Hospitals, pumping stations and data rooms with a standby generator need their load moved from the mains to the generator when the mains fails, and back again afterwards. A panel builder needs the switch for this: a three-pole automatic transfer switch mechanism, open-framed, for bolting inside an earthed indoor cabinet that keeps out dust and hands.

A separate controller on the cabinet door watches both sources and commands each transfer. The load must never be joined to both sources, whatever the controller does. The switch must stay where it is with no supply at all, and one person must be able to transfer it by hand with both sources isolated. The cabinet stands against a wall, so main contacts, arc parts and the electric drive must be replaceable from the front. One fitter lifts the switch into place.

| Item | Target or limit |
|---|---|
| Yearly volume | 3,000 |
| Rating | 400 A continuous, 480 V, 60 Hz |
| Fault withstand (transfer-switch standard) | 35 kA for three cycles |
| Command | one 200 ms pulse at 480 V from the source being joined; must work at 85% voltage |
| Power at rest | 0 W in both positions |
| Space, without the controller's cable | 330 wide × 525 high × 200 mm deep |
| Mass | 15 kg at most |
| Existing panel | flat, four M10 bolts on 271 × 295 mm |
| Cables | one 600 kcmil copper cable per terminal, 23 mm over the bare end; mains from below, generator and load from above |
| Air gap, live power parts to earthed metal | 12.7 mm |
| Hand transfer | under 100 N |
| Life | 6,000 transfers |
| Factory cost | USD 450 |

# The design

**What the brief really loads**

The steady current is the easy case. At 400 A, a 28 × 6 mm copper bar carries 400/168 = 2.4 A/mm². The fault decides the contacts: 35 kA means a first peak of about 76 kA. The command decides the drive: it must finish a transfer within 200 ms on 85% voltage, then hold with nothing. The panel bolts and nine large cables decide the base.

**One shaft instead of two switches**

Two interlocked three-pole switches side by side need six poles. At a 57 mm pitch that is 343 mm, already over the 330 mm limit without a drive. Stacked one above the other they might fit, but they need two drives and an interlock rod, and a broken rod could let both close.

I use one double-throw shaft. Mains contacts lie below it, generator contacts above, each 62 mm along the panel from its axis. It swings 49°. In mid-swing the lowest corner at each end of every blade is about 11 mm in front of the fixed contacts, so both sources are off. The pitch is 57.15 mm.

**Contacts that a fault tightens**

A butt contact is simple, but the current squeezed through its touching spot pushes it open. I estimate 430 N at 38 kA. A butt contact carrying all 76 kA would see about four times that, some 1,700 N, or 1,700 × 0.062 = 105 N m trying to open the shaft.

So each pole is a jaw: two hard copper blades grip an upright knife 5 mm thick. Each blade takes half the current in the same direction, so the two attract. With 15.4 mm between centres at the closed tips, 2×10⁻⁷ × 38,000² / 0.0154 gives about 19 N per mm of length before allowing for their flat shape. I estimate at least 550 N at the tip against the 430 N. The repulsion acts across the swing and cannot turn the shaft. In normal service the springs give about 28 N a blade.

Tips are silver tin oxide. A toe on each moving tip meets the knife's wedge first and leaves it last, which keeps the arc off the carrying faces. The contacts part by about 36 mm, and nine steel plates in each chute split the arc. Twelve rope braids of 10.5 mm² per pole (3.2 A/mm²) lead to the load bar behind the base.

**A drive that crosses dead centre**

A small gearmotor would stop wherever it was when the pulse ended, perhaps with both sources off. Two solenoids, one each way, double the copper and still need a latch. One solenoid is enough if it drives a crank through dead centre.

The plunger pulls a 28.5 mm link on a 17 mm crank. The crank turns 110° and the plunger goes in 10.9 mm and out again. Starting pull is an estimated 555 N on a lever of about 19 mm, or nearly 11 N m. Control contacts cut the coil before dead centre; the crank's weight carries it over, and the spring round which the solenoid is built pushes the plunger out and closes the jaws. I estimate 4.2 N m from the spring against 3.4 N m of jaws and friction.

The same spring holds both ends with about 145 N (6.2 mm at 23 N/mm), so no current is needed. A pin on the crank works a fork on the contact shaft. At each end the fork turns only 0.09 as fast as the crank, so the contacts can hardly drive it back.

**Where the blow lands**

The weight stops hard, with an estimated 10 to 13 kN. On the link stud, 13,000 N × 5 mm over a 10 mm section (98 mm³) is 660 MPa, and 1,100 in the fillet, so the stud is 42CrMo4, hardened to yield at 1,450. The stop bracket is 3 mm thick and hollowed to fit the pins; 13,000 / (8 × 3) is 540 MPa, which mild steel would not bear. It is 450 HB wear plate, and two dowels take the blow off its bolts.

**Base and cables**

The base is one moulding in BMC, a glass-filled thermoset that insulates and stays stiff when warm. Steel inserts pressed in from below let the fixed bars, source lugs, frame and solenoid be screwed on from the front, metal to metal.

Load and generator cables both come from above. The load lugs are therefore bolted behind their bars, in bays of the base that keep the cables from bending them. All lugs are aluminium. They hold roughly 35 cm³ of metal each; in copper the nine would add about 2 kg and break the 15 kg limit.

**Processes for 3,000 a year**

The cost aim rules out blanking dies for large steel parts made once per switch. Frame and brackets are laser cut and bent, with bearing seats reamed afterwards. The yoke's legs are too long for the brake, so it gets a forming die. The 54 splitter plates per switch make 162,000 a year, which pays for a blanking die.

Base, chutes and shaft carriers are compression moulded, with 0.6° to 1° of draft and 3.5° where mould halves shut on each other. The cover is injection moulded flame-retardant polycarbonate. Lugs are sawn from extrusions. Crank weight and fork are investment cast, then machined where they fit.

Bought parts include the rectifier, two miniature switches, the bushes of contact shaft and crank, hardened pins, inserts, plugs and fasteners.

**Order of assembly**

1. Press the inserts into the base; fit the brazed and plated fixed contacts, the lugs and the load bars.
2. Build the jaws on their carriers and thread these on the shaft; set the braid shoes in just ahead of it and bolt them down from the front, then lower the shaft in.
3. Slide end bracket and frame onto the journals, press on the fork, and fit the weight, the plunger and the stop bracket.
4. Push the solenoid over plunger and spring; screw it down with the earth strap.
5. Fit control and auxiliary contacts and their links, and throw by hand.
6. Wire, then fit chutes, cover, labels and hand lever.

**Check against the brief**

- Volume: the processes above are chosen for 3,000 a year; output is still to be proved.
- Never both sources: met mechanically, by double-ended blades on one rigid shaft; that the arc is out before the other side closes is to be tested.
- Rating: bars at 2.4 A/mm², and up to 3.1 beside their screw holes; temperature rise to be tested.
- 35 kA: to be tested; the contact shaft's end bracket has little to spare, so its bending at the 76 kA peak must be worked out before release, and its 3 mm sheet made thicker if it yields.
- Pulse and 85% voltage: estimated 54 ms warm at 85%, and working down to 83%; to be tested.
- Power at rest: met, 0 W.
- Space: met, 297 × 475 × 180 mm over bays, extension plate and lever clip.
- Mass: 13.6 kg estimated with the harness, which one fitter can lift; that is too near 15 kg for an estimate to settle, so the first switch is to be weighed.
- Panel bolts: met, 271 × 295 mm; but the earth strap needs one M6 threaded hole more in the panel. Does the buyer allow it?
- Cables: met, nine bores of 24.5 mm.
- Air gap of 12.7 mm: met. With the generator connected, the outer braid ferrule of the pole nearest the drive is 13.9 mm from the flywheel, which has a 3 mm plate and two 1.5 mm leaves. A third leaf would leave only 12.4 mm. It would add about 0.9 to the shaft's 22 kg cm², or 4%, and so only some 2% to the time of a transfer. The spacer beside the flywheel is 6.5 mm long, so that the flywheel can't slide toward the pole.
- Front replacement: met for contacts, arc parts, solenoid and control contacts. The control contacts are part of the drive, so their block stands on two feet that are screwed down from the front; with its wires, the link's clip and the rod's nut off, it slides 10 mm aside and lifts out. Load bars and the small auxiliary block are screwed from behind.
- Hand transfer: estimated 45 N; to be tested.
- Life: to be tested. The stops have no buffer, and rebound is unknown: how far the weight springs back toward dead centre has to be reckoned first, and a buffer added to the stop bracket if the spring can't catch it.
- Cost: not costed. One solenoid, cut-and-bent steel and extruded lugs serve it.

Other trade-offs remain. Frame and stop bracket are reamed together and stay a pair. The earth strap is 25 × 3 mm, because one of 30 mm² could melt in a full 35 kA fault to the frame. The offset behind the 76 kA peak adds about 0.013 s of heating to the three cycles' 0.05 s, so 30 mm² would see 35,000 × √0.063 / 30 = 293 A√s/mm², and copper melts at about 286. With 75 mm² it is 117, and 159 beside the screw holes, where 55 mm² are left; bare copper takes 159 to reach 200 °C. The auxiliary link stops with up to 600 N, which its spindle passes on along a line 55 mm from the extension plate's screws. Those 33 N m bend the plate, which has 155 mm³ left between its screw holes, with 213 MPa. That is beyond the steady strength of phenolic, so the plate is of glass-epoxy, about three times as strong in bending. Each of its two screws is pulled with about 1.7 kN, or 1,700 / (π × 4.8 × 12) = 9 MPa on its thread in the BMC, which tears at about 30. The load is a jerk that comes back at every transfer, so that joint and the plate beside its holes belong in the endurance test.

Next:

1. Get the buyer's answer on the M6 hole for the earth strap.
2. Work out the end bracket's bending and the weight's rebound.
3. Cost the switch, and build the first ones for the tests named above.

design.py (build123d, millimetres) builds the pieces and their assembly, and ends with product, the parts list, where each made piece names the folder of its shop programs. Its other words: bodies: what moves as one, the first standing still; joins: how the copies of a body hold; joints: a tree, each at 0 in the pose drawn; holds_by: the pair that keeps a setting, or hand, or load; stops: copies that meet at the end of a range; loops: pins that close a linkage; followers: pushed along until they touch; springs: their two ends; cables: drawn only; order: each copy with the way it comes from, and how far; show: about six seconds of the product at work; stands: false if it is held, hung or bolted down; mounted: what a wall, door or bench holds; comes_out: pulls right out; along: threaded on before the wire is fixed; in_place: wound, tied or threaded where it sits; yearly: how many are made in a year; spec: the ratings, loads, sizes and flows of such a product; turn: leaves its place by turning; drives: what moves each axis; tools: tool points with their payload; harnesses: wires and cables with their ends, holds and runs, cut to length; tolerances: datums, sizes and fits that matter, by piece. Part 1 of 5:

FILE: design.py
"""Open-frame automatic transfer switch: three poles, 400 A, 480 V, one solenoid."""

from math import acos, atan2, cos, degrees, dist, hypot, radians, sin, sqrt, tan

from build123d import *


# x = 0 is the middle pole, y = 0 the contact shaft, z = 0 the mounting panel. Angles run from +y toward +z.
DRAFT, RIB_DRAFT, CORE_R = 1, 0.6, 1
SHUT_DRAFT = 3.5  # of the edges of side openings, where the halves of a mould shut on each other
PLATE, SHEET, SHEET_R = 3, 1.5, 1  # the two gauges of steel, and the thin one's bend
PLAY, END_PLAY = 0.2, 0.5
RUN = 0.05  # taken off a journal
CHAMFER, EDGE_R = 0.5, 0.5  # on turned ends, and on small cast or moulded edges
PRESS, PLASTIC_PRESS, DOWEL_PRESS = 0.04, 0.09, 0.02  # interference of pressed metal and plastic pieces, and the undersize of a dowel's reamer
COARSE = {3: 0.5, 4: 0.7, 5: 0.8, 6: 1, 8: 1.25}  # pitches
TAP_DRILL, DRILL_POINT = {3: 2.5, 4: 3.3, 5: 4.2, 6: 5, 8: 6.8}, 118
CLEAR = {3: 3.4, 4: 4.5, 5: 5.5, 6: 6.6, 8: 8.4}
PILOT = {3.5: 2.8, 4.2: 3.3, 4.8: 3.8, 6.3: 5}  # for thread-cutting screws


def polar(radius, angle, centre=(0, 0)):
    return centre[0] + radius * cos(radians(angle)), centre[1] + radius * sin(radians(angle))


def heading(start, end):
    return degrees(atan2(end[1] - start[1], end[0] - start[0]))


def turned(point, angle, centre=(0, 0)):
    """A point of a piece that is turned by angle and set on centre."""
    return polar(hypot(*point), heading((0, 0), point) + angle, centre)


# Poles
PITCH = 57.15
POLES = (-PITCH, 0, PITCH)
SHAFT_Z = 94

# Base
BASE_X, BASE_L, BASE_R = (-173, 124), 322, 13
BASE_TOP, BAR_Z, DECK_Z, RIM_Z = 57, 54, 48, 32
RIM, RIB = 6, 5
ROOT_R, POCKET_R = RIB / 2, RIM / 2  # where rim, ribs and bosses meet the deck, and one another
RIM_FLUTE = 8.5  # room for a screw under the extension plate, and for its driver
RIBS_X, RIBS_Y = [k * PITCH for k in (-1.5, -0.5, 0.5, 1.5)], (-48, 48)
LEG_D, MOUNT_HOLE, MOUNT_MOUTH = 23, 10.5, 14
LEGS = [(x, y) for x in (-160, 111) for y in (-147.5, 147.5)]
CORNER_PAD = (23.5, 27, 6)
CORED_HOLES, CORED_D, CORED_BOSS = [(x + 33.5, -148.5) for x in POLES], 11.5, 21
WIRE_HOLES = {"coil": (-148, 122, 10), "upper": (-151, -24, 20), "lower": (-143, -120, 26)}
CORED_FACE, BARRIER_GROOVE = (22, 1), (1.5, 1.5)  # width and depth of each
PIN_MARKS, MARK_DEPTH = [(-166, 127, 7), (-110, 127, 14), (-85, 127, 7), (116, 127, 7)], 0.2  # of the ejectors
BARRIER_SOCKET, BARRIER_SOCKET_Y = (6, 7, 3), 119  # beside each pole
SPARE_HOLES, SPARE_D = [(-164, 79), (-153, 17.5), (-164, -12)], 5
POST_AT, POST_D, POST_THREAD, BOSS_D = (107.5, -108), 8, (4, 12), 15
# Knurled steel inserts are pressed into the deck from below and end flush with its top, so that bars, lugs, frame and solenoid
# are screwed on from the front, metal to metal. Each has a thread, a seat, a flange and its thickness, and the seat's length
BAR_INSERT, YOKE_INSERT = ((5, 8, 11, 6, length) for length in (BAR_Z - DECK_Z, BASE_TOP - DECK_Z))
FRAME_INSERT, LUG_SLEEVE = (6, 10, 14, 2, BASE_TOP - DECK_Z), (8, 14, 20, 2, BAR_Z - DECK_Z)

# Bars, lugs and fixed contacts
BAR_W, BAR_T = 28, 6
BAR_TOP = BAR_Z + BAR_T
BAR_Y, BAR_SCREWS = (52, 163), (80, 101)
LUG, LUG_R = (35, 37, 45), 1.5
LUG_Y = BAR_Y[1] - LUG[1] / 2
LUG_BORE, LUG_BORE_Z = 24.5, 27  # one 600 kcmil cable
LUG_SEAT = (18.5, 4.5)  # diameter and floor of the counterbore under the cable, which takes the lug's bolt
LUG_WELL = (23, 28)  # inside and outside of the wall that parts a lug's sleeve from the load bars
LUG_LIP, LUG_MOUTH = 2.5, 26  # two lips straddle the bar, and hold the lug against its screw's 68 N m
LUG_THREAD, LUG_PITCH, LUG_SCREW_L, LUG_SCREW_SUNK = 24, 1.5, 18, 1
LUG_SOCKET, SOCKET_MOUTH, SOCKET_PILOT = (12.7, 10), 16.7, 11.5  # 1/2 in hexagon key; its pilot hole leaves room for the chips
LOAD_SHIFT, LOAD_START, LOAD_JOG, LOAD_SPAN = PITCH / 2, -64, 36, 51
# A fault presses each load bar off the base with 4 kN, so it is screwed down at both ends of its window
LOAD_SCREWS = [(0, -LOAD_SPAN), (LOAD_SPAN - LOAD_JOG, LOAD_SPAN), (LOAD_SHIFT, 85), (LOAD_SHIFT, 146)]
# A load lug hangs under its bar by a tang, 26 from the emergency lugs and well below their cables; its blind bore stops the wire
LOAD_LUG_Y, LOAD_TANG, LOAD_BARREL = 174, (27, 12), (36, 23)  # the bolt's place; length and thickness; length and height over the tang
LOAD_BORE_L, LOAD_BORE_Z, LOAD_LUG_SCREW_Y = 32, LOAD_BARREL[1] - LUG[2] + LUG_BORE_Z, 33.5
LOAD_Z, LOAD_END = RIM_Z - BAR_T, LOAD_LUG_Y + (LOAD_TANG[0] - PLAY) / 2  # the bar's end keeps its lug from turning
# The base runs on round the load lugs. Each lies between two barriers, on a sill that stands on the panel and under a roof,
# so that its cable can't bend the bar
BAYS_X, BAY_W, BAY_Y = [x + LOAD_SHIFT for x in POLES], 50, (BASE_L / 2, 224)
SILL_Y, SILL_Z, SILL_LIP, BAY_ROOF = 211, LOAD_Z - LOAD_TANG[1], 4, LOAD_Z + LOAD_BARREL[1] + PLAY
BAY_BOLT_HOLE, SHUT_OFF = 22, 1  # room for a socket; the sill ends this far from where the mould's halves meet
BRAID_WINDOW = (46, 86, 3)  # width, length, corner
CONTACT_Y, BLOCK = 62, (20, 20, 8)
FIXED_TIP, TIP_RAMP = (5, 20, 16), (6.5, 15)  # an upright knife; the height and angle of its wedge, which takes the arc
MOVING_TIP, TIP_BEVEL, TIP_CROWN, WIPE = (2.2, 12, 8.5), (1, 1.5), 100, 3.5  # the wipe is the overlap of the tips' carrying bands
TIP_TOE = (2, 5)  # length and angle; the toe meets the wedge first and leaves it last, so that the arc strikes clear of both carrying bands
CONTACT_Z = BAR_TOP + BLOCK[2] + FIXED_TIP[2] - TIP_RAMP[0]  # where the wedge ends
MOVING_TIP_Z = CONTACT_Z - WIPE - TIP_TOE[0] - TIP_BEVEL[1] - SHAFT_Z
RUNNER_W, RUNNER_T, RUNNER_KEY_HOLE = 18, 2, 7  # a key reaches the bar's inner screw through the runner
RUNNER_PATH = [(72.5, 17.5), (91, 17.5), (91, 1), (108, 1)]

# Arc chutes, measured from the contact shaft
CHUTE_HALF, CHUTE_ROOM_HALF = 17, 12.5
CHUTE_OUTLINE = [(45, -34), (124, -34), (124, 6), (111, 73), (45, 73)]
CHUTE_ROOM = [(40, -40), (111, -40), (111, -20), (120, -20), (120, 5.5), (111, 51), (89, 51), (80, 69), (58, 69), (58, 61), (40, 61)]
LOUVRES, LOUVRE = [(118, z) for z in (16, 26, 36, 46)], (20, 5.5, 10.5)
CHUTE_RIVETS, RIVET_HOLE = [(51.5, 67), (117.5, -27)], 3.5
CHUTE_NUT_Z, CHUTE_SCREW_FLOOR, CHUTE_NUT_POCKET = 63, 60, (8.4, 5.1, 4.8)
TENON_W, TENON_Z = 14, (57, CHUTE_OUTLINE[-1][1])  # it wraps the cover's nut, which is 15 from the arc's room along the seam
EAR_X, EAR_Y, EAR_ROOT, EAR = 22.5, 100, 16.5, (11, 16, 7.5)
SPLITTER_T, SPLITTER_R = 1.5, 62
SPLITTER_ANGLES = [-6 + 5.5 * k for k in range(9)]
SPLITTER_W, SPLITTER_L, SPLITTER_TAB = 29.6, 34.8, 25
SPLITTER_HALF = [(1.3, 26.7), (1.9, 21.7), (12.3, 12), (12.3, 0), (SPLITTER_W / 2, 0), (SPLITTER_W / 2, SPLITTER_TAB), (12.2, SPLITTER_TAB), (12.2, 29.5), (7, SPLITTER_L)]

# Crank weight and its drive to the contact shaft
CRANK = (24, 115)
THROW = 55  # each side of dead centre, where the fork is nearly locked
CRANK_R, LINK_L, DRIVE_R, STUD_R = 17, 28.5, 13.5, 21
WEIGHT_ANGLE = 25
CENTRES, CENTRE_ANGLE = dist((0, SHAFT_Z), CRANK), heading((0, SHAFT_Z), CRANK)
DRIVE_ANGLE = CENTRE_ANGLE + 180 - THROW
CRANK_PIN, DRIVE_PIN, STUD = polar(CRANK_R, -THROW, CRANK), polar(DRIVE_R, DRIVE_ANGLE, CRANK), polar(STUD_R, WEIGHT_ANGLE, CRANK)
STUD_THROWN = polar(STUD_R, WEIGHT_ANGLE + 2 * THROW, CRANK)
FORK_ANGLE = heading((0, SHAFT_Z), DRIVE_PIN)
SWING = FORK_ANGLE - CENTRE_ANGLE  # of the contact shaft, each side of the middle
PIN_D, PIN_L, PIN_EDGE = 7.5, 9, 0.3  # the drive pin is a bearing roller, DIN 5402
SMALL_PIN_D, SMALL_PIN_L = 5, 18
CRANK_PIN_D, CRANK_PIN_L, CRANK_PIN_X = 10, 32, -140  # it strikes its stop with 10 to 13 kN
WEIGHT_X, WEIGHT_W = -131.5, 19
WEIGHT_OUTLINE = [(-11, -11, 5), (-3, -24.5, 5), (8, -24.5, 5), (24, -12, 3), (29, -3, 2), (29, 11, 1), (-11, 11, 3)]
NUT_POCKET, NUT_POCKET_R, NUT_POCKET_FLOOR = (11.5, 14.5), 0.7, -8
REBATE, REBATE_TOP = 3, -9  # room for the core link
PLATE_SCREW, WEIGHT_TAP_DEPTH = (12, 6), 10
DRIVE_PLATE_X, DRIVE_PLATE_T = WEIGHT_X + WEIGHT_W, 5
DRIVE_PLATE_OUTLINE = [(19, 24), (-3, 22.5, 3), (-12, 11), (-19, 7), (-19, -5), (-4, -17), (11, -23.5), (19, -17)]
WEIGHT_SHAFT_X, WEIGHT_SHAFT_D, WEIGHT_TIP_D = -163, 11, 6
LEVER_END = (10.8, 23.5)  # the shaft is eased outside its journal, to pass the bush
WEIGHT_THREAD, WEIGHT_NECK, RELIEF_W = (8, 1), 6.6, 1.5  # M8 x 1, and its relief
LEVER_HOLE_X, LEVER_HOLE, LEVER_HOLE_ANGLE = -155, 6.5, 33
FORK_T, FORK_W, FORK_REACH = 4, 24, 28.6
FORK_X = DRIVE_PLATE_X + DRIVE_PLATE_T + END_PLAY / 2
FORK_HUB, FORK_SLOT, FORK_ROOT = (19, 5), PIN_D + 2 * RUN, CENTRES - DRIVE_R - END_PLAY
STUD_HEX, STUD_HEX_L, STUD_COLLAR, STUD_GROOVE, STUD_NOSE, STUD_FILLET = 12, 3, 10, 4, 3, 0.8
# The link stud is hardened, and pressed right through the weight. Its stop's 13 kN bend it with 660 MPa, 1100 in the fillet; it yields at 1450
STUD_PILOT = (STUD_COLLAR, WEIGHT_W - END_PLAY)
WEIGHT_NUT_X, CROSS_PIN_X, CROSS_PIN = -119.5, -124.5, (4, 22)
WEIGHT_SHOULDER_X = WEIGHT_NUT_X - RELIEF_W

# Frame and brackets
FRAME_X, FRAME_Y, FRAME_STEP = (-138, -89), (-18, 146), (48, 51)
FRAME_BAY = (12, 3)  # radius and depth; it keeps the frame away from a chute's screw
FRAME_TOP = BASE_TOP + PLATE
CHEEK_X, CHEEK_R = FORK_X + FORK_T + END_PLAY / 2, 19
CHEEK_OUTLINE = [(FRAME_Y[0], BASE_TOP), (FRAME_STEP[0], BASE_TOP), (FRAME_STEP[0], 75), polar(CHEEK_R, 5, CRANK), polar(CHEEK_R, 135, CRANK), (FRAME_Y[0], 100)]
BRACKET_X, BRACKET_R, BRACKET_FOOT, BRACKET_END, BRACKET_BEND = FRAME_X[0], 11.5, 21, 66, 2 * PLATE
BRACKET_FRONT, HORN_Y, BRACKET_KNEE = 104, -3, 112
STOP_FACE, HORN_FACE = (10, 46), (10, 28)  # each stop lies square to its pin's path, between these radii
STOP_SEAT = 2  # each stop is hollowed to its pin, to spread the blow
BRACKET_BOLTS = [(-123, -10), (-130.5, 58)]
BRACKET_TAIL, BRACKET_FLARE = 24.5, (34, 42)  # the foot widens before the bend's relief, where it carries the rear bolt's pull
BRACKET_DOWELS, BRACKET_DOWEL = [(-123, 34), (-119, 60)], (5, 10)  # they line up the weight's bushes, and take the stops' blows off the bolts
EARTH_AT, EARTH_EAR = (-156, 107), 13  # the stud for the controller's earth wire
# A strap of 75 mm2 bonds yoke and frame to the panel; it is clamped metal to metal
STRAP_AT, STRAP_W, STRAP_T = (-131, 139), 25, 3
STRAP_Y, STRAP_FOOT_Y = (132, 166, 192), 182  # start, drop and end; the hole for an M6 screw in the panel
END_BRACKET_X, END_BRACKET = 92.5, (22, 44, 13)  # foot, length, radius at the bush
END_BOLTS = [(107, -13), (107, 13)]
FORK_BUSH, END_BUSH = (11, 15, 19, 1.5), (10, 14, 18, 1.5)  # bore, seat, flange and its thickness
CRANK_BUSH, TIP_BUSH = (WEIGHT_SHAFT_D, 15, 21, 3.3), (WEIGHT_TIP_D, 9, 12, 1)

# Contact shaft, flywheel and moving contacts
SQUARE, JOURNALS, FLATS, SHAFT_X = 12, (FORK_BUSH[0] - RUN, END_BUSH[0] - RUN), 8.5, (FORK_X - FORK_HUB[1], 122)
COUPLING_HOLE = (115.5, 3)  # for the pin that drives a fourth pole
SQUARE_X = (CHEEK_X + PLATE + FORK_BUSH[3] + PLAY, END_BRACKET_X - END_BUSH[3] - PLAY)
FLYWHEEL_R, FLYWHEEL_FLAT, LEAVES = 52, 33, 2  # a third leaf would come within 12.4 of a braid's ferrule
HUB_R, SPACER_L = 12, 5
FLYWHEEL_SPACER_L = SPACER_L + SHEET  # it keeps the flywheel away from the nearest pole
SHED_X, SHED_R, SHED_T = 25, 18, (4, 3)  # thickness at root and tip
SHED_BLEND, WEB_BLEND = 1.5, 1  # into the hub; the blades float close by the root of the web
CARRIER_L, WEB_T, WEB_SIDE = PITCH - 0.05, 4, [(10, -5), (37, 0), (36, 36, 12)]
# Each pole's jaw is two double-ended blades, which grip a fixed tip between them with 28 N each. They carry their halves of the current side by side,
# and so attract: at 76 kA peak that presses each tip on with 550 N or more, against 430 N that would lift it. A fault tightens the jaw
BLADE_T, BLADE_Z, BLADE_KNEE = 6, (12.5, 30), (28, 48)  # its edges over the hub, and where the upper and the lower one turn down
BLADE_END = [turned(corner, SWING) for corner in ((71.5, -8), (68.5, MOVING_TIP_Z - 0.5), (55, MOVING_TIP_Z - 0.5))]
HEEL_Y, HEEL_Z, HEEL_FLARE = (13, 27), -13, (36, -3)  # the leg that takes the braids; it widens round its pin
BLADE_EAR = [(-14, BLADE_Z[0]), (-17, 3), (-27, 3), (-33, BLADE_Z[0])]  # round the other pin
# A closed blade stands on three points, its tip and the two far spacers, and its spring presses between them: it rocks, and can't roll
JAW_PIN, JAW_PIN_L, JAW_PIN_GROOVE, JAW_HOLE = (22, 11), 31.4, 4, SMALL_PIN_D + PLAY
JAW_SPACERS = [JAW_PIN, (JAW_PIN[0], 25)]
JAW_SPREAD, JAW_SPACER_D = 2.4, 8  # a fixed tip spreads the blades: each of the four faces may lose 0.6, and still has 17 N
JAW_GAP, JAW_FULCRUM = FIXED_TIP[0] + 2 * MOVING_TIP[0] - JAW_SPREAD, JAW_PIN[0] + JAW_SPACER_D / 2
JAW_HALF, BLADE_X = JAW_GAP / 2 + BLADE_T, (JAW_GAP + BLADE_T) / 2  # the spacers slide in the web, so that the jaw centres itself
JAW_ROCK = degrees(atan2(JAW_SPREAD, JAW_FULCRUM + turned((CONTACT_Y, CONTACT_Z - SHAFT_Z), SWING)[0]))
CONTACT_SPRING, OPEN_SPRING_L = (9, 1.1, 2, 9.2), 7.2  # outside, wire, active coils, free length; shot peened; 30 N open, 50 N closed
CLOSED_SPRING_L = OPEN_SPRING_L - (JAW_FULCRUM + JAW_PIN[0] + CONTACT_SPRING[0] / 2) * tan(radians(JAW_ROCK))
# Each blade has six rope braids of 10.5 mm2 (AWG 7) in two staggered layers, with 85 and 95 free. They lie in a U that rolls on the load bar, at a radius of 16 or more
BRAID_D, BRAID_COUNT, BRAID_PITCH = 4.5, 6, 2.4
BRAID_LAYERS = [(-1, (-21, 56)), (1, (-25.5, 56))]  # inner and outer: how far off the middle of the ferrules, and the bight
BRAIDS = [((k - (BRAID_COUNT - 1) / 2) * BRAID_PITCH, *BRAID_LAYERS[k % 2]) for k in range(BRAID_COUNT)]
FERRULE_TUBE, FERRULE_WALL = (18, 10), 1.5  # flat oval
FERRULE, FERRULE_X = (19.4, 18, 7.6), 10.3  # as pressed, when the strands fill 90% of it
SHOE, SHOE_Y, SHOE_MITRE = (40, 18, 8), 33, 24  # its mitred ends keep 13 from the next pole's load bar
# Two bolts key the shoe; at 8 N m their conical washers press the copper with 55 MPa. A ball-ended key reaches them from the front, past the blades
SHOE_BOLTS, SHOE_HOLE = [(way * 7.25, SHOE_Y) for way in (-1, 1)], 6.4
NUT_PLATE_Y, NUT_PLATE_T, LOAD_RING_Y = (10, 40), 5, 17  # their nut is a steel plate under the load bar, kept there by the screw of the load's sensing wire

# Solenoid
SOLENOID_X = -114
YOKE_W, YOKE_Y, YOKE_TOP, YOKE_FOOT, YOKE_FOOT_W = 50, (67, 129), 147, 16, 24
YOKE_BOLTS = [(-95, 59), (-98, 138)]
YOKE_HOLES = [(-133, 75, 3.5), (-95, 75, 3.5), (-95, 118, 3.5), (-97, 109, 4.5)]
TUBE_D, TUBE_BORE, TUBE_Y, TUBE_FLANGE = 22, 21, 52.5, 32
PLUNGER_PIN = (CRANK_PIN[0] + sqrt(LINK_L**2 - (CRANK[1] - CRANK_PIN[1]) ** 2), CRANK[1])
STROKE = CRANK[0] + CRANK_R + LINK_L - PLUNGER_PIN[0]
PLUNGER_D, PLUNGER_NOSE, PLUNGER_L, PLUNGER_SLOT, PLUNGER_POCKET = 20.7, 6, 46, 13, 16
STUB_Y, STUB_POCKET, STUB_SPIGOT, STUB_VENT = 110.5, 31.5, (18, 18), 3  # most of the spring lies in the stub core, and leaves the plunger solid where the yoke's flux enters it
STUB_RING = (17, 22, 1.2, 3)  # DIN 471 for 18: groove, outside, thickness, gap
STUB_L, TUBE_L = YOKE_Y[1] - PLATE - STUB_Y, YOKE_Y[1] - PLATE - TUBE_Y
CRIMP_Y, CRIMP_W, CRIMP_DEPTH = 121, 3, 0.5  # the tube is rolled into a groove of the stub core
CORE_SPRING, POCKET_D = (14.5, 2.7, 14, 65.6), 15  # ends ground, shot peened; 145 N at rest, 400 N and 830 MPa at dead centre: 4.2 N m against 3.4 of closing jaws and friction
CORE_SPRING_Y = (PLUNGER_PIN[0] - PLUNGER_NOSE + PLUNGER_L - PLUNGER_POCKET, STUB_Y + STUB_POCKET)
LINK_T, LINK_WAIST, LINK_EYES, LINK_BLEND = 2.5, 8, (15, 11), 3
BOBBIN_Y, BOBBIN_L, BOBBIN_D, BOBBIN_CORE, BOBBIN_WALL, COIL_D = YOKE_Y[0] + PLATE, 55, 50, 26, 2, 48.5
COIL_TURNS, COIL_WIRE = 1600, 0.56  # 13.3 ohm
COIL_L, WRAP_T, LEAD_Y, LEAD_HOLE = BOBBIN_L - 2 * BOBBIN_WALL, 0.5, 92, 9
WAVE_WASHER, WAVE_T, WAVE_STEP = (23, 32, 1), 0.4, 7  # bore, outside and fitted height; from crest to trough
RECTIFIER_AT, RECTIFIER, RECTIFIER_SEAT = (-132, 96), (28.6, 11), 8
RECTIFIER_TAB, RECTIFIER_TAB_R = (0.8, 6.35, 11), 10  # 6.3 push-on tabs

# Contact cells of the control and auxiliary blocks, measured down from their cam's axis
CAM_BASE, CAM_LOBE, PIN_FREE = 5.5, 8.5, 0.7  # a closed contact's pin stands this far off its cam
CELL_FACE, CELL_FLOOR, CELL_WALL = 25.8, 42, 3  # terminals' underside, spring's seat
BUTTON, BUTTON_Y = (3.5, 0.8), 8
BRIDGE, BRIDGE_COLLAR, PIP_D = (8.4, 22, 0.8), 0.8, 2.5
PUSH_PIN_D, PIP_L, PUSH = 4, 3, CAM_LOBE - CAM_BASE - PIN_FREE
BRIDGE_TOP = CELL_FACE + 2 * BUTTON[1]
BRIDGE_SPRING, BRIDGE_SPRING_L = (4.5, 0.45, 11, 19), CELL_FLOOR - BRIDGE_TOP - BRIDGE[2]
TERMINAL_W, TERMINAL_GAP, PEG_D, SPRING_PEG = 7, 5, 2, (3, 2.5)
RIDGE_HALF, EAVE_LEDGE, GUIDE_FOOT = 3, 2.5, 3

# Coil control contacts and their lever
CONTROL_X, CONTROL = -129, (-81, 128)
CONTROL_BODY, CONTROL_PITCH, CONTROL_RIBS = (54, 44), 12.7, 38
CONTROL_CELLS = [k * CONTROL_PITCH for k in (-1.5, -0.5, 0.5, 1.5)]
CONTROL_SCREWS = [(CONTROL_X, CONTROL[0] + 43.5), (CONTROL_X + CONTROL_PITCH / 2, CONTROL[0] - 43.5)]  # driven from the front, just beyond the barriers
TAB_T, TAB_W, TAB_Y, TAB_DETENT = 0.8, 4.8, (27, 34), 1.4  # 4.8 push-on tabs
ROOF_EAVE, ROOF_RIDGE = 7, 15.5
GABLE_EAVE, GABLE_T, GABLE_R, GABLE_BOSS = 10, 2.8, 5.5, (10, 2.5)
CONTROL_FOOT = (12, 50, 4)  # width, reach from the body's middle, thickness
LID_STEP = 1.5  # steps in the barriers, and two lips, locate the lid for welding
CONTROL_TONGUE = (2.5, 4)  # the barriers run on through slots in the lid, this wide and deep: 13 of creepage between terminals
LID_MARK = (3, 20)  # of the ejectors: diameter, and distance from the ridge
LEVER_W, LEVER_R, LEVER_ANGLE, LEVER_TOP, LEVER_BAND, LEVER_STUD_R = 54, 25, 45, 34, 14, 13
GABLE_X = (LEVER_W + GABLE_T) / 2
LEVER_NOTCH, LEVER_HEEL, SADDLE_WEB = (32, 1), (5, -5.5, 4), 5
ROD = polar(LEVER_R, LEVER_ANGLE, CONTROL)
# The rod's plain shank carries both links: it yields at 1500 N on the auxiliary one, which stops with 400 to 600. Its nut seats on the shank's end
ROD_D, ROD_L, ROD_THREAD, ROD_SPACER_D = 5, 70, 4, 7
ROD_DOME, ROD_SOCKET = 2.5, (3, 2)  # the socket for a 3 mm key
PIVOT_D, PIVOT_L, PIVOT_GROOVE = 3, 74, 2.3
PIVOT_CLIP_X = LEVER_W / 2 + GABLE_T + GABLE_BOSS[1]
CAM_ARM, CAM_BLEND, CAM_L = 5, 1.5, LEVER_W / 2 - SHEET
CAM_GAP = 0.8  # between the two barrels, so that each cam seats on its own leg of the bent lever
CAM_CORE, LOBE_CORE = (5.5, 17, 2), (2.6, 7, 5)  # corings: diameter, depth, reach toward the lobe
NORMAL_LOBE, EMERGENCY_LOBE = (240, 280), (170, 216)  # each cuts the coil off 16 degrees before dead centre
STRIP_X, STRIP_W, STRIP_JOG, STRIP_NOSE = -142, 10, (50, 78), 5
STUD_CLIP, STUD_SHOULDER = WEIGHT_X - STRIP_X + PLAY, WEIGHT_X - STRIP_X - 2 * SHEET - PLAY  # from the weight's face
STRIP_L, STRIP_ANGLE = dist(STUD, ROD), heading(ROD, STUD)
STRIP_HOLES = [(0, SMALL_PIN_D), (35, 4), (STRIP_L, ROD_D + PLAY)]  # for the stud, the welding jig's pin and the rod
FORKED_W = 2 * (CONTROL_X - STRIP_X)  # over the link's two legs
CLEVIS, CLEVIS_ANGLE = (9, 7.5), 240  # width, reach

# Auxiliary contacts on the extension plate
EXTENSION_X, EXTENSION_Y, EXTENSION_T = (-147.5, -78.5), (-251, -135.5), 4
EXTENSION_SCREWS, EXTENSION_HOLE = [(-123.5, -146), (-88, -146)], (-119, -228, 27)
AUX_X, AUX = -113, (-185, 102)
AUX_BODY, AUX_PITCH, AUX_RIBS, AUX_LID = (24, 37), 11, 34, 14
AUX_CELLS = (-AUX_PITCH / 2, AUX_PITCH / 2)
AUX_EAVE, AUX_LID_RIB = 13, (1.8, 2)  # width, and height over the eaves
AUX_TONGUE = (2, 8.8)  # 11 of creepage from a terminal to a cheek
AUX_SCREW_Y, AUX_TERMINAL_END, AUX_TIES = 23, 27.5, [(-9.5, 6.5), (9.5, 6.5)]
AUX_TUNNEL = (4.5, 11.5)  # start and height
AUX_PAD = (56, 19)  # length and height of the faces without draft, on which the cheeks stand square
SWITCH_CHEEK, CRANK_CHEEK = (64, 70), (60, 16, 9)  # length and height; length, eaves and radius
HEX, HEX_SEAT, SPINDLE_X, SPINDLE_CHAMFER = 6.35, 2.8, (-166, -82), 0.8
SPINDLE_GROOVE, CRANK_PRESS = 5, 0.08  # a clip keeps the switch cams on
SPINDLE_BUSH = (9.5, 3.5, 14, 2.5)  # journal and its length, flange and its thickness
# Each auxiliary contact is closed only while its main contacts are. The left bush and the second cam locate the spindle between the cheeks
AUX_CAM_L, AUX_LOBE, AUX_CAM_ANGLES = 10.6, 30, (260, 200)
AUX_CAM_X, CRANK_JOURNAL_L = AUX_X + AUX_BODY[0] / 2 - PLAY - 2 * AUX_CAM_L, SHEET + PLAY + 2 * RUN
AUX_LOBE_CORE = (2, 6, 5.5)  # diameter, depth, distance from the axis
AUX_CRANK_X, AUX_CRANK_R, AUX_CRANK_ANGLE, AUX_CRANK_W = -96.5, 28, 42, 14
AUX_PIN = polar(AUX_CRANK_R, AUX_CRANK_ANGLE, AUX)
AUX_LINK_X, AUX_LINK_TAIL, AUX_LINK_LAND = (-94.55, -102.25), 18, 13
AUX_LINK_L, AUX_LINK_ANGLE = dist(ROD, AUX_PIN), heading(AUX_PIN, ROD)
ROD_SPACER_L = AUX_LINK_X[0] - SHEET / 2 - PLAY - CONTROL_X - LEVER_W / 2
ROD_SHANK = LEVER_W + ROD_SPACER_L + SHEET + 2 * PLAY
SWITCH, SWITCH_AT = (10.3, 15.9, 27.8), (14.2, -5)  # miniature switch, its corner measured from the spindle
SWITCH_HOLES = [(17, 20), (27.3, -2.2)]  # 22.2 x 10.3
SWITCH_TABS, SWITCH_TAB_TOP, SWITCH_TAB_T, SWITCH_DETENT_Z = (19, 26.5, 35.5), 32, 0.5, 28.8
SWITCH_BUTTON, SWITCH_TRAVEL = (4, 4, 2.8), 1.9  # it trips halfway, as the jaws reach the flats of the fixed tips
SHIELD_T, SHIELD_OUTLINE = 1.6, [(14.5, -9), (45, -9), (45, 29), (10, 29), (10, 14), (14.5, 10)]
SWITCH_X = AUX_X - AUX_BODY[0] / 2 - SHEET - SHIELD_T - SWITCH[0] / 2
SWITCH_CAM, SWITCH_LOBE, SWITCH_RING, SWITCH_CAM_X = (10.5, 13.5, 10), (175, 286), (16, 3.5), -143.8  # base, lobe, width
SPARE_CAM_X = SWITCH_CAM_X - SWITCH_RING[1] - SWITCH_CAM[2]  # for a second pair of switches
SWITCH_CAM_CORE = (8.5, 5, 8)  # radius, width, depth

# Cover, measured from its own middle; it sits at the end of its slots
COVER_Y, COVER_TOP, COVER_WALL, SKIRT = 5, 170, 3, 9
COVER, HOOD, COVER_R, COVER_EDGE = (178, 257), (70, 365), 4.5, 2
HOOD_MOUTH = HOOD[0] - 2 * COVER_WALL
WINDOW, WINDOW_Y = (47.5, 42, 6), 155.5
COVER_SCREW_Y, SLOT, SLOT_PAD = 102, (15.5, 5.3), (24, 14, 1.5)
COVER_SCREWS = [(x, y) for y in (-COVER_SCREW_Y, COVER_SCREW_Y) for x in (-PITCH, PITCH)]
LABEL_FIELD, NOTICE_FIELD, NOTICE_Y, FIELD_DEPTH = (160.5, 165), (54, 28), 108, 0.5
GATE_MARK = (13, 0.3)
FIN_T, FIN_L, FIN_Z, FIN_NOTCH = 3.2, 358, 80, (44, 32)
FIELD_Z, LABEL_T = COVER_TOP - FIELD_DEPTH, 0.2
LABELS = {  # middle x and y, width, length, corner
    "warning": (-63.5, 71, 32, 30, 2), "position": (-47, 8.5, 64, 9, 2), "frequency": (-62.5, -14, 30, 11, 2),
    "name": (-55, -48.5, 49, 56.5, 3), "danger": (-5, -42.5, 32, 67, 2), "rating": (54.5, -2.5, 47, 148, 3),
    "source": (107, -120, 26, 7, 0.5), "lever": (0, -3, 48, 7.5, 0.5),  # on the base, and on the control lever's bridge
}

# Hand lever and its clips
HANDLE_X, HANDLE_Y = 19.5, (-78, -62, 119)  # tip, start of the grip, end
HANDLE_D, HANDLE_TIP_D, GRIP_D, GRIP_STEP, GRIP_END = 6.35, 5, (8.8, 8.4), 80, 3
HANDLE_LAND = 11  # the whole rod bears in the shaft, and its tip only leads it in: a transfer takes 45 N on the grip, and the rod yields at 180
GRIP_CLIP = {"at": (16.5, 72), "pad": (26, 29), "loop": (GRIP_D[1] - 0.3, 15, 15)}  # loop: opening, width, length
TIP_CLIP = {"at": (20.5, -69), "pad": (17.5, 16.5), "loop": (HANDLE_D + 2 * RUN, 9, 9.5)}
CLIP_PAD, CLIP_WALL, CLIP_BLEND, CLIP_NOTCH, TIP_LOOP_Y = 1.5, 1.2, 1.5, 1.2, -70
HANDLE_Z = FIELD_Z + CLIP_PAD + GRIP_D[0] / 2

BUNDLE_D, CLAMP_W, CLAMP_T, CLAMP_REACH = 21, 12.7, 1.2, 16
BUNDLE_Z = BUNDLE_D / 2 + CLAMP_T
SLEEVE_END = 15  # beyond the last clamp
FLOOR_CLAMPS = [((160, 134), 105), ((-224.5, -90), 280)]  # middle, and the way of the bundle
PLUG_PITCH, PLUG_DEPTH, PLUG_CAVITY, PLUG_WALL = 6.35, 21, 4.6, 1.5
PLUG_LATCH, LATCH_PAD, LATCH_WEB = (6, 1.5, 2.5), (11, 5), 2.5  # width, thickness, gap; the thumb pad's width and length
PLUG_RIB, PLUG_RIB_PITCH = (1.2, 1, 2), 4 * PLUG_PITCH  # width, height, start
TIE_D, TIE_BAND, TIE_HEAD = 40, (3.6, 1.2), (5, 7, 6.5)
PLUG_TIE_D, SWITCH_TIE_D = 18, 9
TAG_BORE, TAG_BAND, TAG_FLAG = 3.5, (2.5, 0.8), (7, 14)  # the marker on one of the control plug's wires

# Standard parts
PAN_HEAD = {3: (5.6, 2.4), 3.5: (6.6, 2.9), 4: (8, 3.1), 4.2: (8, 3.5), 4.8: (9.1, 4), 5: (9.5, 3.7), 6: (12, 4.6), 6.3: (12, 5.2)}
CAP_HEAD = {5: 8.5, 6: 10, 8: 13}
NUT = {4: (7, 3.2), 5: (8, 4.7), 8: (13, 6.8)}
WASHER = {5: (5.3, 10, 1), 8: (8.4, 18, 2)}
E_CLIP = {2.3: (6, 0.6), 4: (9, 0.7), 5: (11, 0.7)}
SPRING_WASHER = {3: (3.2, 7, 0.5), 4: (4.3, 9, 0.5), 5: (5.3, 10, 0.5)}
CONICAL_WASHER = {5: (5.3, 11, 1.2), 6: (6.4, 14, 1.5)}
LOCK_COLLAR = {4: 1.8, 5: 1.5}
THIN_NUT, BOLT_HEAD, COUNTERSINK = {8: 4}, 5.3, 9
JAW_CLIPS_X = (-JAW_HALF - PLAY, JAW_HALF + OPEN_SPRING_L + WASHER[5][2])

# A ring terminal has a screw of its own in an insert's lower end, and stays on when the bar comes off
RING_SEAT, RING_T = BAR_INSERT[3], 0.8
RING_WAYS = {"sense N": 120, "sense E": 90, "feed N": 90, "feed E": 120}  # in which their wires leave; 90 is toward the lug
RING_SCREWS = {"sense NA": 1, "sense NB": 2, "sense NC": 3, "sense EA": 10, "sense EB": 11, "sense EC": 12, "feed NA": 7, "feed NC": 9, "feed EA": 4, "feed EC": 6}

UPRIGHT = (Align.CENTER, Align.CENTER, Align.MIN)
HANGING = (Align.CENTER, Align.CENTER, Align.MAX)
CUT = Mode.SUBTRACT


def level(z):
    return Plane.XY.offset(z)


def side(x):
    """Sketch in (y, z); it extrudes toward +x."""
    return Plane.YZ.offset(x)


def front(y):
    """Sketch in (x, z); it extrudes toward -y."""
    return Plane.XZ.offset(-y)


def middle(pair):
    return sum(pair) / 2


def span(pair):
    return pair[1] - pair[0]


def both_sides(half):
    """An outline from its half on the positive side."""
    return [*half, *((-p[0], *p[1:]) for p in reversed(half) if p[0])]


def profile(points, radius=0, mode=Mode.ADD):
    """Sketch a polygon with round corners; a point's third number is its own radius."""
    with BuildSketch(mode=Mode.PRIVATE) as sketch:
        Polygon(*(p[:2] for p in points), align=None)
        for point in points:
            if corner := point[2] if len(point) > 2 else radius:
                fillet(sketch.vertices().sort_by_distance((*point[:2], 0))[0], corner)
    add(sketch.sketch, mode=mode)


def field(xs, ys, mode=Mode.ADD):
    """Sketch a rectangle between two pairs of limits."""
    with Locations((middle(xs), middle(ys))):
        Rectangle(abs(span(xs)), abs(span(ys)), mode=mode)


def strip(path, thickness, radius):
    """Sketch the edge of a bent strip along its middle line, with that inside radius."""
    ways = [heading(a, b) for a, b in zip(path, path[1:])]
    left, right = [], []
    for point, before, after in zip(path, [ways[0], *ways], [*ways, ways[-1]]):
        bend = (after - before + 180) % 360 - 180
        reach = thickness / 2 / cos(radians(bend / 2))
        radii = (0, 0) if not bend else (radius, radius + thickness) if bend > 0 else (radius + thickness, radius)
        left.append((*polar(reach, before + bend / 2 + 90, point), radii[0]))
        right.append((*polar(reach, before + bend / 2 - 90, point), radii[1]))
    profile(left + right[::-1])


def circles(points, diameter, mode=Mode.ADD):
    with Locations(*points):
        Circle(diameter / 2, mode=mode)


def hexagon(flats, mode=Mode.ADD, rotation=0):
    RegularPolygon(flats / 2, 6, major_radius=False, rotation=rotation, mode=mode)


def cam_profile(base, lobe, angles):
    """Sketch a base circle with a lobe between two angles and tangent flanks."""
    flank = degrees(acos(base / lobe))
    rise, start, end, fall = polar(base, angles[0] - flank), polar(lobe, angles[0]), polar(lobe, angles[1]), polar(base, angles[1] + flank)
    with BuildSketch(mode=Mode.PRIVATE) as sketch:
        with BuildLine():
            Line(rise, start)
            ThreePointArc(start, polar(lobe, middle(angles)), end)
            Line(end, fall)
            ThreePointArc(fall, polar(base, middle(angles) + 180), rise)
        make_face()
    add(sketch.sketch)


def drafted_prism(face, length, angle):
    way = face.normal_at() * length
    prism = Solid.extrude(face, way)
    walls = [wall for wall in prism.faces() if abs(wall.normal_at().dot(way)) < 1e-6]
    return prism.draft(walls, Plane(face.center(), z_dir=way), angle)


def drafted(piece, length, angle, mode=Mode.ADD):
    """Extrude the piece's last sketch with its walls leaning in."""
    add([drafted_prism(face, length, angle) for face in piece.pending_faces], mode=mode)
    piece.pending_faces, piece.pending_face_planes = [], []


def cored(piece, length, radius=CORE_R, angle=RIB_DRAFT, mode=CUT):
    """Cut the piece's last sketch as a mould's core leaves it: with draft and round inside corners."""
    for face in piece.pending_faces:
        core = drafted_prism(face, length, angle)
        add(core.fillet(radius, [edge for edge in core.edges() if face.distance_to(edge.center()) > radius]), mode=mode)
    piece.pending_faces, piece.pending_face_planes = [], []


def rounds(plane, points, diameter, length, mode=Mode.ADD, taper=0, both=False):
    """Bosses, or with CUT holes, from a plane."""
    with BuildSketch(plane, mode=Mode.PRIVATE) as sketch:
        circles(points, diameter)
    if taper:
        add([drafted_prism(face, length, taper) for face in sketch.sketch.faces()], mode=mode)
    else:
        extrude(sketch.sketch, length, both=both, mode=mode)


def drilled(plane, at, diameter, depth):
    """A blind hole into the plane's back, with the drill's point."""
    with Locations(plane), Locations(at):
        Cylinder(diameter / 2, depth, align=HANGING, mode=CUT)
        with Locations((0, 0, -depth)):
            Cone(0, diameter / 2, diameter / 2 / tan(radians(DRILL_POINT / 2)), align=HANGING, mode=CUT)


def tapped(plane, at, size, depth):
    """A blind thread, drilled three pitches deeper."""
    drilled(plane, at, TAP_DRILL[size], depth + 3 * COARSE[size])
    rounds(plane, [at], size, -depth, CUT)


def countersunk(plane, points, mouth):
    """A lead-in of 90 degrees to holes in the plane's back."""
    rounds(plane, points, mouth, -mouth / 4, CUT, 45)


def groove(plane, root, width):
    """A groove round the plane's axis."""
    with BuildSketch(plane, mode=Mode.PRIVATE) as sketch:
        Circle(root)
        Circle(root / 2, mode=CUT)
    extrude(sketch.sketch, width, mode=CUT)


def ring(bore, outside, length):
    with BuildPart() as piece:
        with BuildSketch():
            Circle(outside / 2)
            Circle(bore / 2, mode=CUT)
        extrude(amount=length)
    return piece.part


def block(size):
    with BuildPart() as piece:
        Box(*size, align=UPRIGHT)
    return piece.part


def clipped_pin(diameter, length, root, clip_x):
    """A pin along x with a groove near each end."""
    with BuildPart() as pin:
        rounds(side(0), ORIGIN, diameter, length / 2, both=True)
        chamfer(pin.edges().filter_by(GeomType.CIRCLE), PLAY)
        for way in (-1, 1):
            groove(side(way * clip_x), root, way * (E_CLIP[root][1] + RUN))  # DIN 6799
    return pin.part


def coil_spring(size, length):
    return ring(size[0] - 2 * size[1], size[0], length)


ORIGIN = [(0, 0)]


# ---------------------------------------------------------------- Base and power path


def bay_mouths():
    """The room over each sill, with the channel in which its lug lies. Its back leans from the sill to the roof."""
    roof_end, end = SILL_Y - (BASE_TOP - SILL_Z) * tan(radians(SHUT_DRAFT)), BAY_Y[1] + RIM
    lip = SILL_Z + SILL_LIP
    at_parting = BAY_W + 2 * (RIM_Z - lip) * tan(radians(SHUT_DRAFT))
    with BuildPart() as mouths:
        for width, floor, top, draft in ((LUG[0] + 2 * PLAY, SILL_Z, lip, SHUT_DRAFT), (BAY_W, lip, RIM_Z, SHUT_DRAFT), (at_parting, RIM_Z, BASE_TOP, DRAFT)):
            with BuildSketch(level(floor)):
                for x in BAYS_X:
                    field((x - width / 2, x + width / 2), (roof_end, end))
            drafted(mouths, top - floor, -draft)
        lips = mouths.edges().filter_by(Axis.Y).group_by(Axis.Z)[1]
        fillet(lips.group_by(lambda edge: min(abs(edge.center().X - x) for x in BAYS_X))[-1], ROOT_R)
        with BuildSketch(side(0)):
            profile([(BAY_Y[0], SILL_Z), (SILL_Y, SILL_Z), (roof_end, BASE_TOP), (BAY_Y[0], BASE_TOP)])
        extrude(amount=BASE_X[1], both=True, mode=CUT)
    return mouths.part


def lug_bays():
    """The base's far end: three bays, open below as far as their sills and open above from there on."""
    walls, mouths = (BAYS_X[0] - PITCH + BAY_W / 2, BAYS_X[-1] + PITCH - BAY_W / 2), bay_mouths()
    with BuildPart(mode=Mode.PRIVATE) as rooms:
        with BuildSketch():
            for x in BAYS_X:
                field((x - BAY_W / 2, x + BAY_W / 2), (BAY_Y[0], SILL_Y + SHUT_OFF))
        drafted(rooms, BAY_ROOF, DRAFT)
        fillet(rooms.edges().filter_by_position(Axis.Z, SILL_Z, BASE_TOP).filter_by_position(Axis.Y, BAY_Y[0], middle(BAY_Y)), ROOT_R)
    with BuildPart() as bays:
        for start, end in ((BAY_Y[0] - RIM / 2, BASE_TOP), (BAY_Y[0] + SHUT_OFF, 0)):
            with BuildSketch(level(RIM_Z)):
                field(walls, (start, BAY_Y[1]))
            drafted(bays, end - RIM_Z, DRAFT)
        add(rooms.part, mode=CUT)
        add(mouths, mode=CUT)
        for y, diameter in ((LOAD_LUG_Y, BAY_BOLT_HOLE), (LOAD_LUG_Y + LOAD_LUG_SCREW_Y, LUG_MOUTH)):
            rounds(level(BASE_TOP), [(x, y) for x in BAYS_X], diameter, BAY_ROOF - BASE_TOP, CUT, DRAFT)
        rounds(level(BAY_ROOF), [(x, LOAD_LUG_Y) for x in BAYS_X], BAY_BOLT_HOLE, -ROOT_R, CUT, -DRAFT)
    return bays.part


def base_pockets(bosses):
    """The rooms under the deck between rim, ribs and bosses, with all their corners round. bosses: places and diameter of each kind."""
    centre, under = (middle(BASE_X), 0), DECK_Z - RIM_Z
    inset = RIM + under * tan(radians(DRAFT)) + POCKET_R
    with BuildPart(mode=Mode.PRIVATE) as pockets:
        with BuildSketch(level(DECK_Z)):
            with Locations(centre):
                Rectangle(span(BASE_X) - 2 * inset, BASE_L - 2 * inset)
            with Locations(*((x, 0) for x in RIBS_X)):
                Rectangle(RIB + 2 * POCKET_R, BASE_L, mode=CUT)
            with Locations(*((centre[0], y) for y in RIBS_Y)):
                Rectangle(span(BASE_X), RIB + 2 * POCKET_R, mode=CUT)
            for points, diameter in bosses:
                circles(points, diameter + 2 * POCKET_R, CUT)
            offset(amount=POCKET_R)
        drafted(pockets, -under, -DRAFT)
        fillet(pockets.edges().group_by(Axis.Z)[-1], ROOT_R)
    return pockets.part

def make_base():
    centre, under, bays = (middle(BASE_X), 0), DECK_Z - RIM_Z, lug_bays()
    bar_screws = [(x, way * y) for x in POLES for y in BAR_SCREWS for way in (-1, 1)]
    lugs = [(x, way * LUG_Y) for x in POLES for way in (-1, 1)]
    load_screws = [(x + dx, y) for x in POLES for dx, y in LOAD_SCREWS]
    pockets = base_pockets((([*load_screws, *EXTENSION_SCREWS, POST_AT], BOSS_D), (CORED_HOLES, CORED_BOSS), (lugs, LUG_WELL[1]), (LEGS, LEG_D)))
    with BuildPart() as base:
        with BuildSketch(level(RIM_Z)), Locations(centre):
            RectangleRounded(span(BASE_X), BASE_L, BASE_R)
        drafted(base, BASE_TOP - RIM_Z, DRAFT)
        # Wells for the lugs' sleeves, legs and bays
        rounds(level(RIM_Z), lugs, LUG_WELL[0], under, CUT, DRAFT)
        fillet(base.edges(Select.LAST).group_by(Axis.Z)[-1], CORE_R)
        rounds(level(RIM_Z), LEGS, LEG_D - 2 * under * tan(radians(DRAFT)), -RIM_Z, taper=DRAFT)
        add(bays)
        # Sunk corners, the extension plate's seat and the channels of the fixed bars
        with BuildSketch(level(BASE_TOP)), Locations(centre), GridLocations(span(BASE_X), BASE_L - CORNER_PAD[1], 2, 2):
            Rectangle(2 * CORNER_PAD[0], CORNER_PAD[1])
        drafted(base, -CORNER_PAD[2], DRAFT, CUT)
        with BuildSketch(level(BASE_TOP)):
            field((BASE_X[0], EXTENSION_X[1] + PLAY), (EXTENSION_Y[0], EXTENSION_Y[1] + PLAY))
        drafted(base, -EXTENSION_T, DRAFT, CUT)
        rounds(level(BASE_TOP), [(AUX_X, AUX[0] + AUX_SCREW_Y)], RIM_FLUTE, RIM_Z - BASE_TOP, CUT, DRAFT)
        with BuildSketch(level(BASE_TOP)), GridLocations(PITCH, sum(BAR_Y), len(POLES), 2):
            Rectangle(BAR_W + 2 * PLAY, span(BAR_Y) + 2 * PLAY)
        drafted(base, BAR_Z - BASE_TOP, DRAFT, CUT)
        # Windows for the braids and the wires
        with BuildSketch(level(BASE_TOP)):
            with GridLocations(PITCH, 0, len(POLES), 1):
                RectangleRounded(*BRAID_WINDOW)
            for x, y, diameter in WIRE_HOLES.values():
                circles([(x, y)], diameter)
        drafted(base, DECK_Z - BASE_TOP, DRAFT, CUT)
        rounds(level(BASE_TOP), CORED_HOLES, CORED_D, RIM_Z - BASE_TOP, CUT, DRAFT)
        rounds(level(BASE_TOP), CORED_HOLES, CORED_FACE[0], -CORED_FACE[1], CUT, DRAFT)
        # Sockets between the poles, a groove beside the last one, and the ejectors' marks
        with BuildSketch(level(BASE_TOP)), GridLocations(PITCH, 2 * BARRIER_SOCKET_Y, len(POLES) + 1, 2):
            RectangleRounded(*BARRIER_SOCKET[:2], CORE_R)
        drafted(base, -BARRIER_SOCKET[2], DRAFT, CUT)
        with BuildSketch(level(BASE_TOP)), Locations((CORED_HOLES[-1][0], 0)):
            Rectangle(BARRIER_GROOVE[0], -2 * CORED_HOLES[-1][1])
        drafted(base, -BARRIER_GROOVE[1], DRAFT, CUT)
        for x, y, diameter in PIN_MARKS:
            rounds(level(BASE_TOP), [(x, -y), (x, y)], diameter, -MARK_DEPTH, CUT)
        # Mounting holes for M10 or 3/8 in bolts, wider toward the panel
        seat = BASE_TOP - CORNER_PAD[2]
        rounds(level(0), LEGS, MOUNT_HOLE + 2 * seat * tan(radians(RIB_DRAFT)), seat, CUT, RIB_DRAFT)
        countersunk(level(seat), LEGS, MOUNT_MOUTH)
        # Seats of the inserts, and screw holes; the roots of the ribs give way to both
        for points, (_, seat, flange, *_) in ((lugs, LUG_SLEEVE), (bar_screws, BAR_INSERT), ([*YOKE_BOLTS, EARTH_AT], YOKE_INSERT), ([*BRACKET_BOLTS, *END_BOLTS, STRAP_AT], FRAME_INSERT)):
            rounds(level(BASE_TOP), points, seat, DECK_Z - BASE_TOP, CUT)
            rounds(level(DECK_Z), points, flange + 2 * PLAY, -ROOT_R, CUT, -DRAFT)
        for points, diameter in (
            ([(x + dx, way * EAR_Y) for x in POLES for dx in (-EAR_X, EAR_X) for way in (-1, 1)], PILOT[4.2]),
            (CONTROL_SCREWS, PILOT[4.2]),
            (SPARE_HOLES, SPARE_D),
            (BRACKET_DOWELS, CLEAR[BRACKET_DOWEL[0]]),
        ):
            rounds(level(BASE_TOP), points, diameter + PLAY, DECK_Z - BASE_TOP, CUT, RIB_DRAFT)
            rounds(level(DECK_Z), points, diameter + PLAY, -ROOT_R, CUT, -DRAFT)
        rounds(level(BASE_TOP), EXTENSION_SCREWS, PILOT[4.8] + PLAY, RIM_Z - BASE_TOP, CUT, RIB_DRAFT)
        rounds(level(BASE_TOP), [POST_AT], POST_D, RIM_Z - BASE_TOP, CUT)
        rounds(level(RIM_Z), load_screws, PILOT[6.3] + PLAY, under, CUT, RIB_DRAFT)
        # Pockets leave the rim, ribs and bosses under the deck
        add(pockets, mode=CUT)
    return base.part


def make_clamp_post():
    """Knurled brass insert that takes the harness clamp's screw."""
    with BuildPart() as post:
        Cylinder((POST_D + PRESS) / 2, BASE_TOP - RIM_Z, align=UPRIGHT)
        chamfer(post.edges().filter_by(GeomType.CIRCLE), CHAMFER)
        tapped(-level(0), (0, 0), *POST_THREAD)
    return post.part


def make_fixed_bar():
    with BuildPart() as bar:
        with BuildSketch():
            field((-BAR_W / 2, BAR_W / 2), BAR_Y)
            circles([(0, y) for y in BAR_SCREWS], CLEAR[5], CUT)
            circles([(0, LUG_Y)], CLEAR[8], CUT)  # lug M8
        extrude(amount=BAR_T)
    return bar.part


def make_load_bar():
    with BuildPart() as bar:
        with BuildSketch():
            strip([(0, LOAD_START), (0, LOAD_JOG), (LOAD_SHIFT, LOAD_JOG + LOAD_SHIFT), (LOAD_SHIFT, LOAD_END)], BAR_W, BAR_T)
            circles(LOAD_SCREWS, CLEAR[6], CUT)
            circles(SHOE_BOLTS, SHOE_HOLE, CUT)
            circles([(0, LOAD_RING_Y)], 5, CUT)
            circles([(LOAD_SHIFT, LOAD_LUG_Y)], CLEAR[8], CUT)  # lug M8
        extrude(amount=BAR_T)
    return bar.part


def make_contact_block():
    return block(BLOCK)


def make_fixed_tip():
    (thickness, length, height), (ramp, angle) = FIXED_TIP, TIP_RAMP
    with BuildPart() as tip:
        with BuildSketch(front(0)):
            profile(both_sides([(thickness / 2, 0), (thickness / 2, height - ramp), (thickness / 2 - ramp * tan(radians(angle)), height, EDGE_R)]))
        extrude(amount=length / 2, both=True)
    return tip.part


def make_moving_tip():
    """Its back lies on x = 0. From below it has a bevel that finds the fixed tip, the arcing toe, and a band that is crowned to seat as the blade rocks."""
    (thickness, length, height), (bevel, lead), (toe, angle) = MOVING_TIP, TIP_BEVEL, TIP_TOE
    with BuildPart() as tip:
        with BuildSketch(front(0)):
            profile([(0, 0), (thickness - bevel, 0), (thickness - toe * tan(radians(angle)), lead), (thickness, lead + toe), (thickness, height), (0, height)])
            field((-thickness, 0), (0, height))
        revolve(axis=Axis((thickness - TIP_CROWN, 0, 0), (0, 0, 1)))
        Box(thickness, length, height, align=(Align.MIN, Align.CENTER, Align.MIN), mode=Mode.INTERSECT)
    return tip.part


def lug_section():
    width, _, height = LUG
    seat = (BAR_W + PLAY) / 2
    with BuildSketch(mode=Mode.PRIVATE) as section:
        profile(both_sides([(seat, 0), (seat, -LUG_LIP, EDGE_R), (width / 2, -LUG_LIP, EDGE_R), (width / 2, height, LUG_R)]))
        circles([(0, LUG_BORE_Z)], LUG_BORE, CUT)
    return section.face()


def make_lug():
    _, length, height = LUG
    section = front(0) * lug_section()
    with BuildPart() as lug:
        extrude(section, length / 2, both=True)
        with Locations((0, 0, height)):
            CounterSinkHole(LUG_THREAD / 2, LUG_MOUTH / 2, height - LUG_BORE_Z, 90)
        with Locations((0, 0, LUG_BORE_Z)):
            CounterBoreHole(CLEAR[8] / 2, LUG_SEAT[0] / 2, LUG_BORE_Z - LUG_SEAT[1], LUG_BORE_Z)
    return lug.part


def load_lug_section():
    (tang, thickness), (length, height) = LOAD_TANG, LOAD_BARREL
    back, mouth = tang / 2, tang / 2 + length
    with BuildSketch(mode=Mode.PRIVATE) as section:
        profile([(-back, -thickness), (mouth, -thickness), (mouth, height), (back, height), (back, 0, 0), (-back, 0)], LUG_R)
    return section.face()


def make_load_lug():
    """The bolt's hole is at the origin, on top of the tang."""
    (tang, thickness), (length, height) = LOAD_TANG, LOAD_BARREL
    section = side(0) * load_lug_section()
    with BuildPart() as lug:
        extrude(section, LUG[0] / 2, both=True)
        rounds(front(tang / 2 + length), [(0, LOAD_BORE_Z)], LUG_BORE, LOAD_BORE_L, CUT)
        with Locations((0, LOAD_LUG_SCREW_Y, height)):
            CounterSinkHole(LUG_THREAD / 2, LUG_MOUTH / 2, height - LOAD_BORE_Z, 90)
        rounds(level(0), ORIGIN, 8, -thickness, CUT)
    return lug.part


def make_lug_screw():
    flats, depth = LUG_SOCKET
    with BuildPart() as screw:
        Cylinder(LUG_THREAD / 2, LUG_SCREW_L, align=HANGING)
        chamfer(screw.edges().filter_by(GeomType.CIRCLE), LUG_PITCH)
        with BuildSketch():
            hexagon(flats)
        extrude(amount=-depth, mode=CUT)
        drilled(level(0), (0, 0), flats + PLAY, SOCKET_PILOT)
        countersunk(level(0), ORIGIN, SOCKET_MOUTH)
    return screw.part
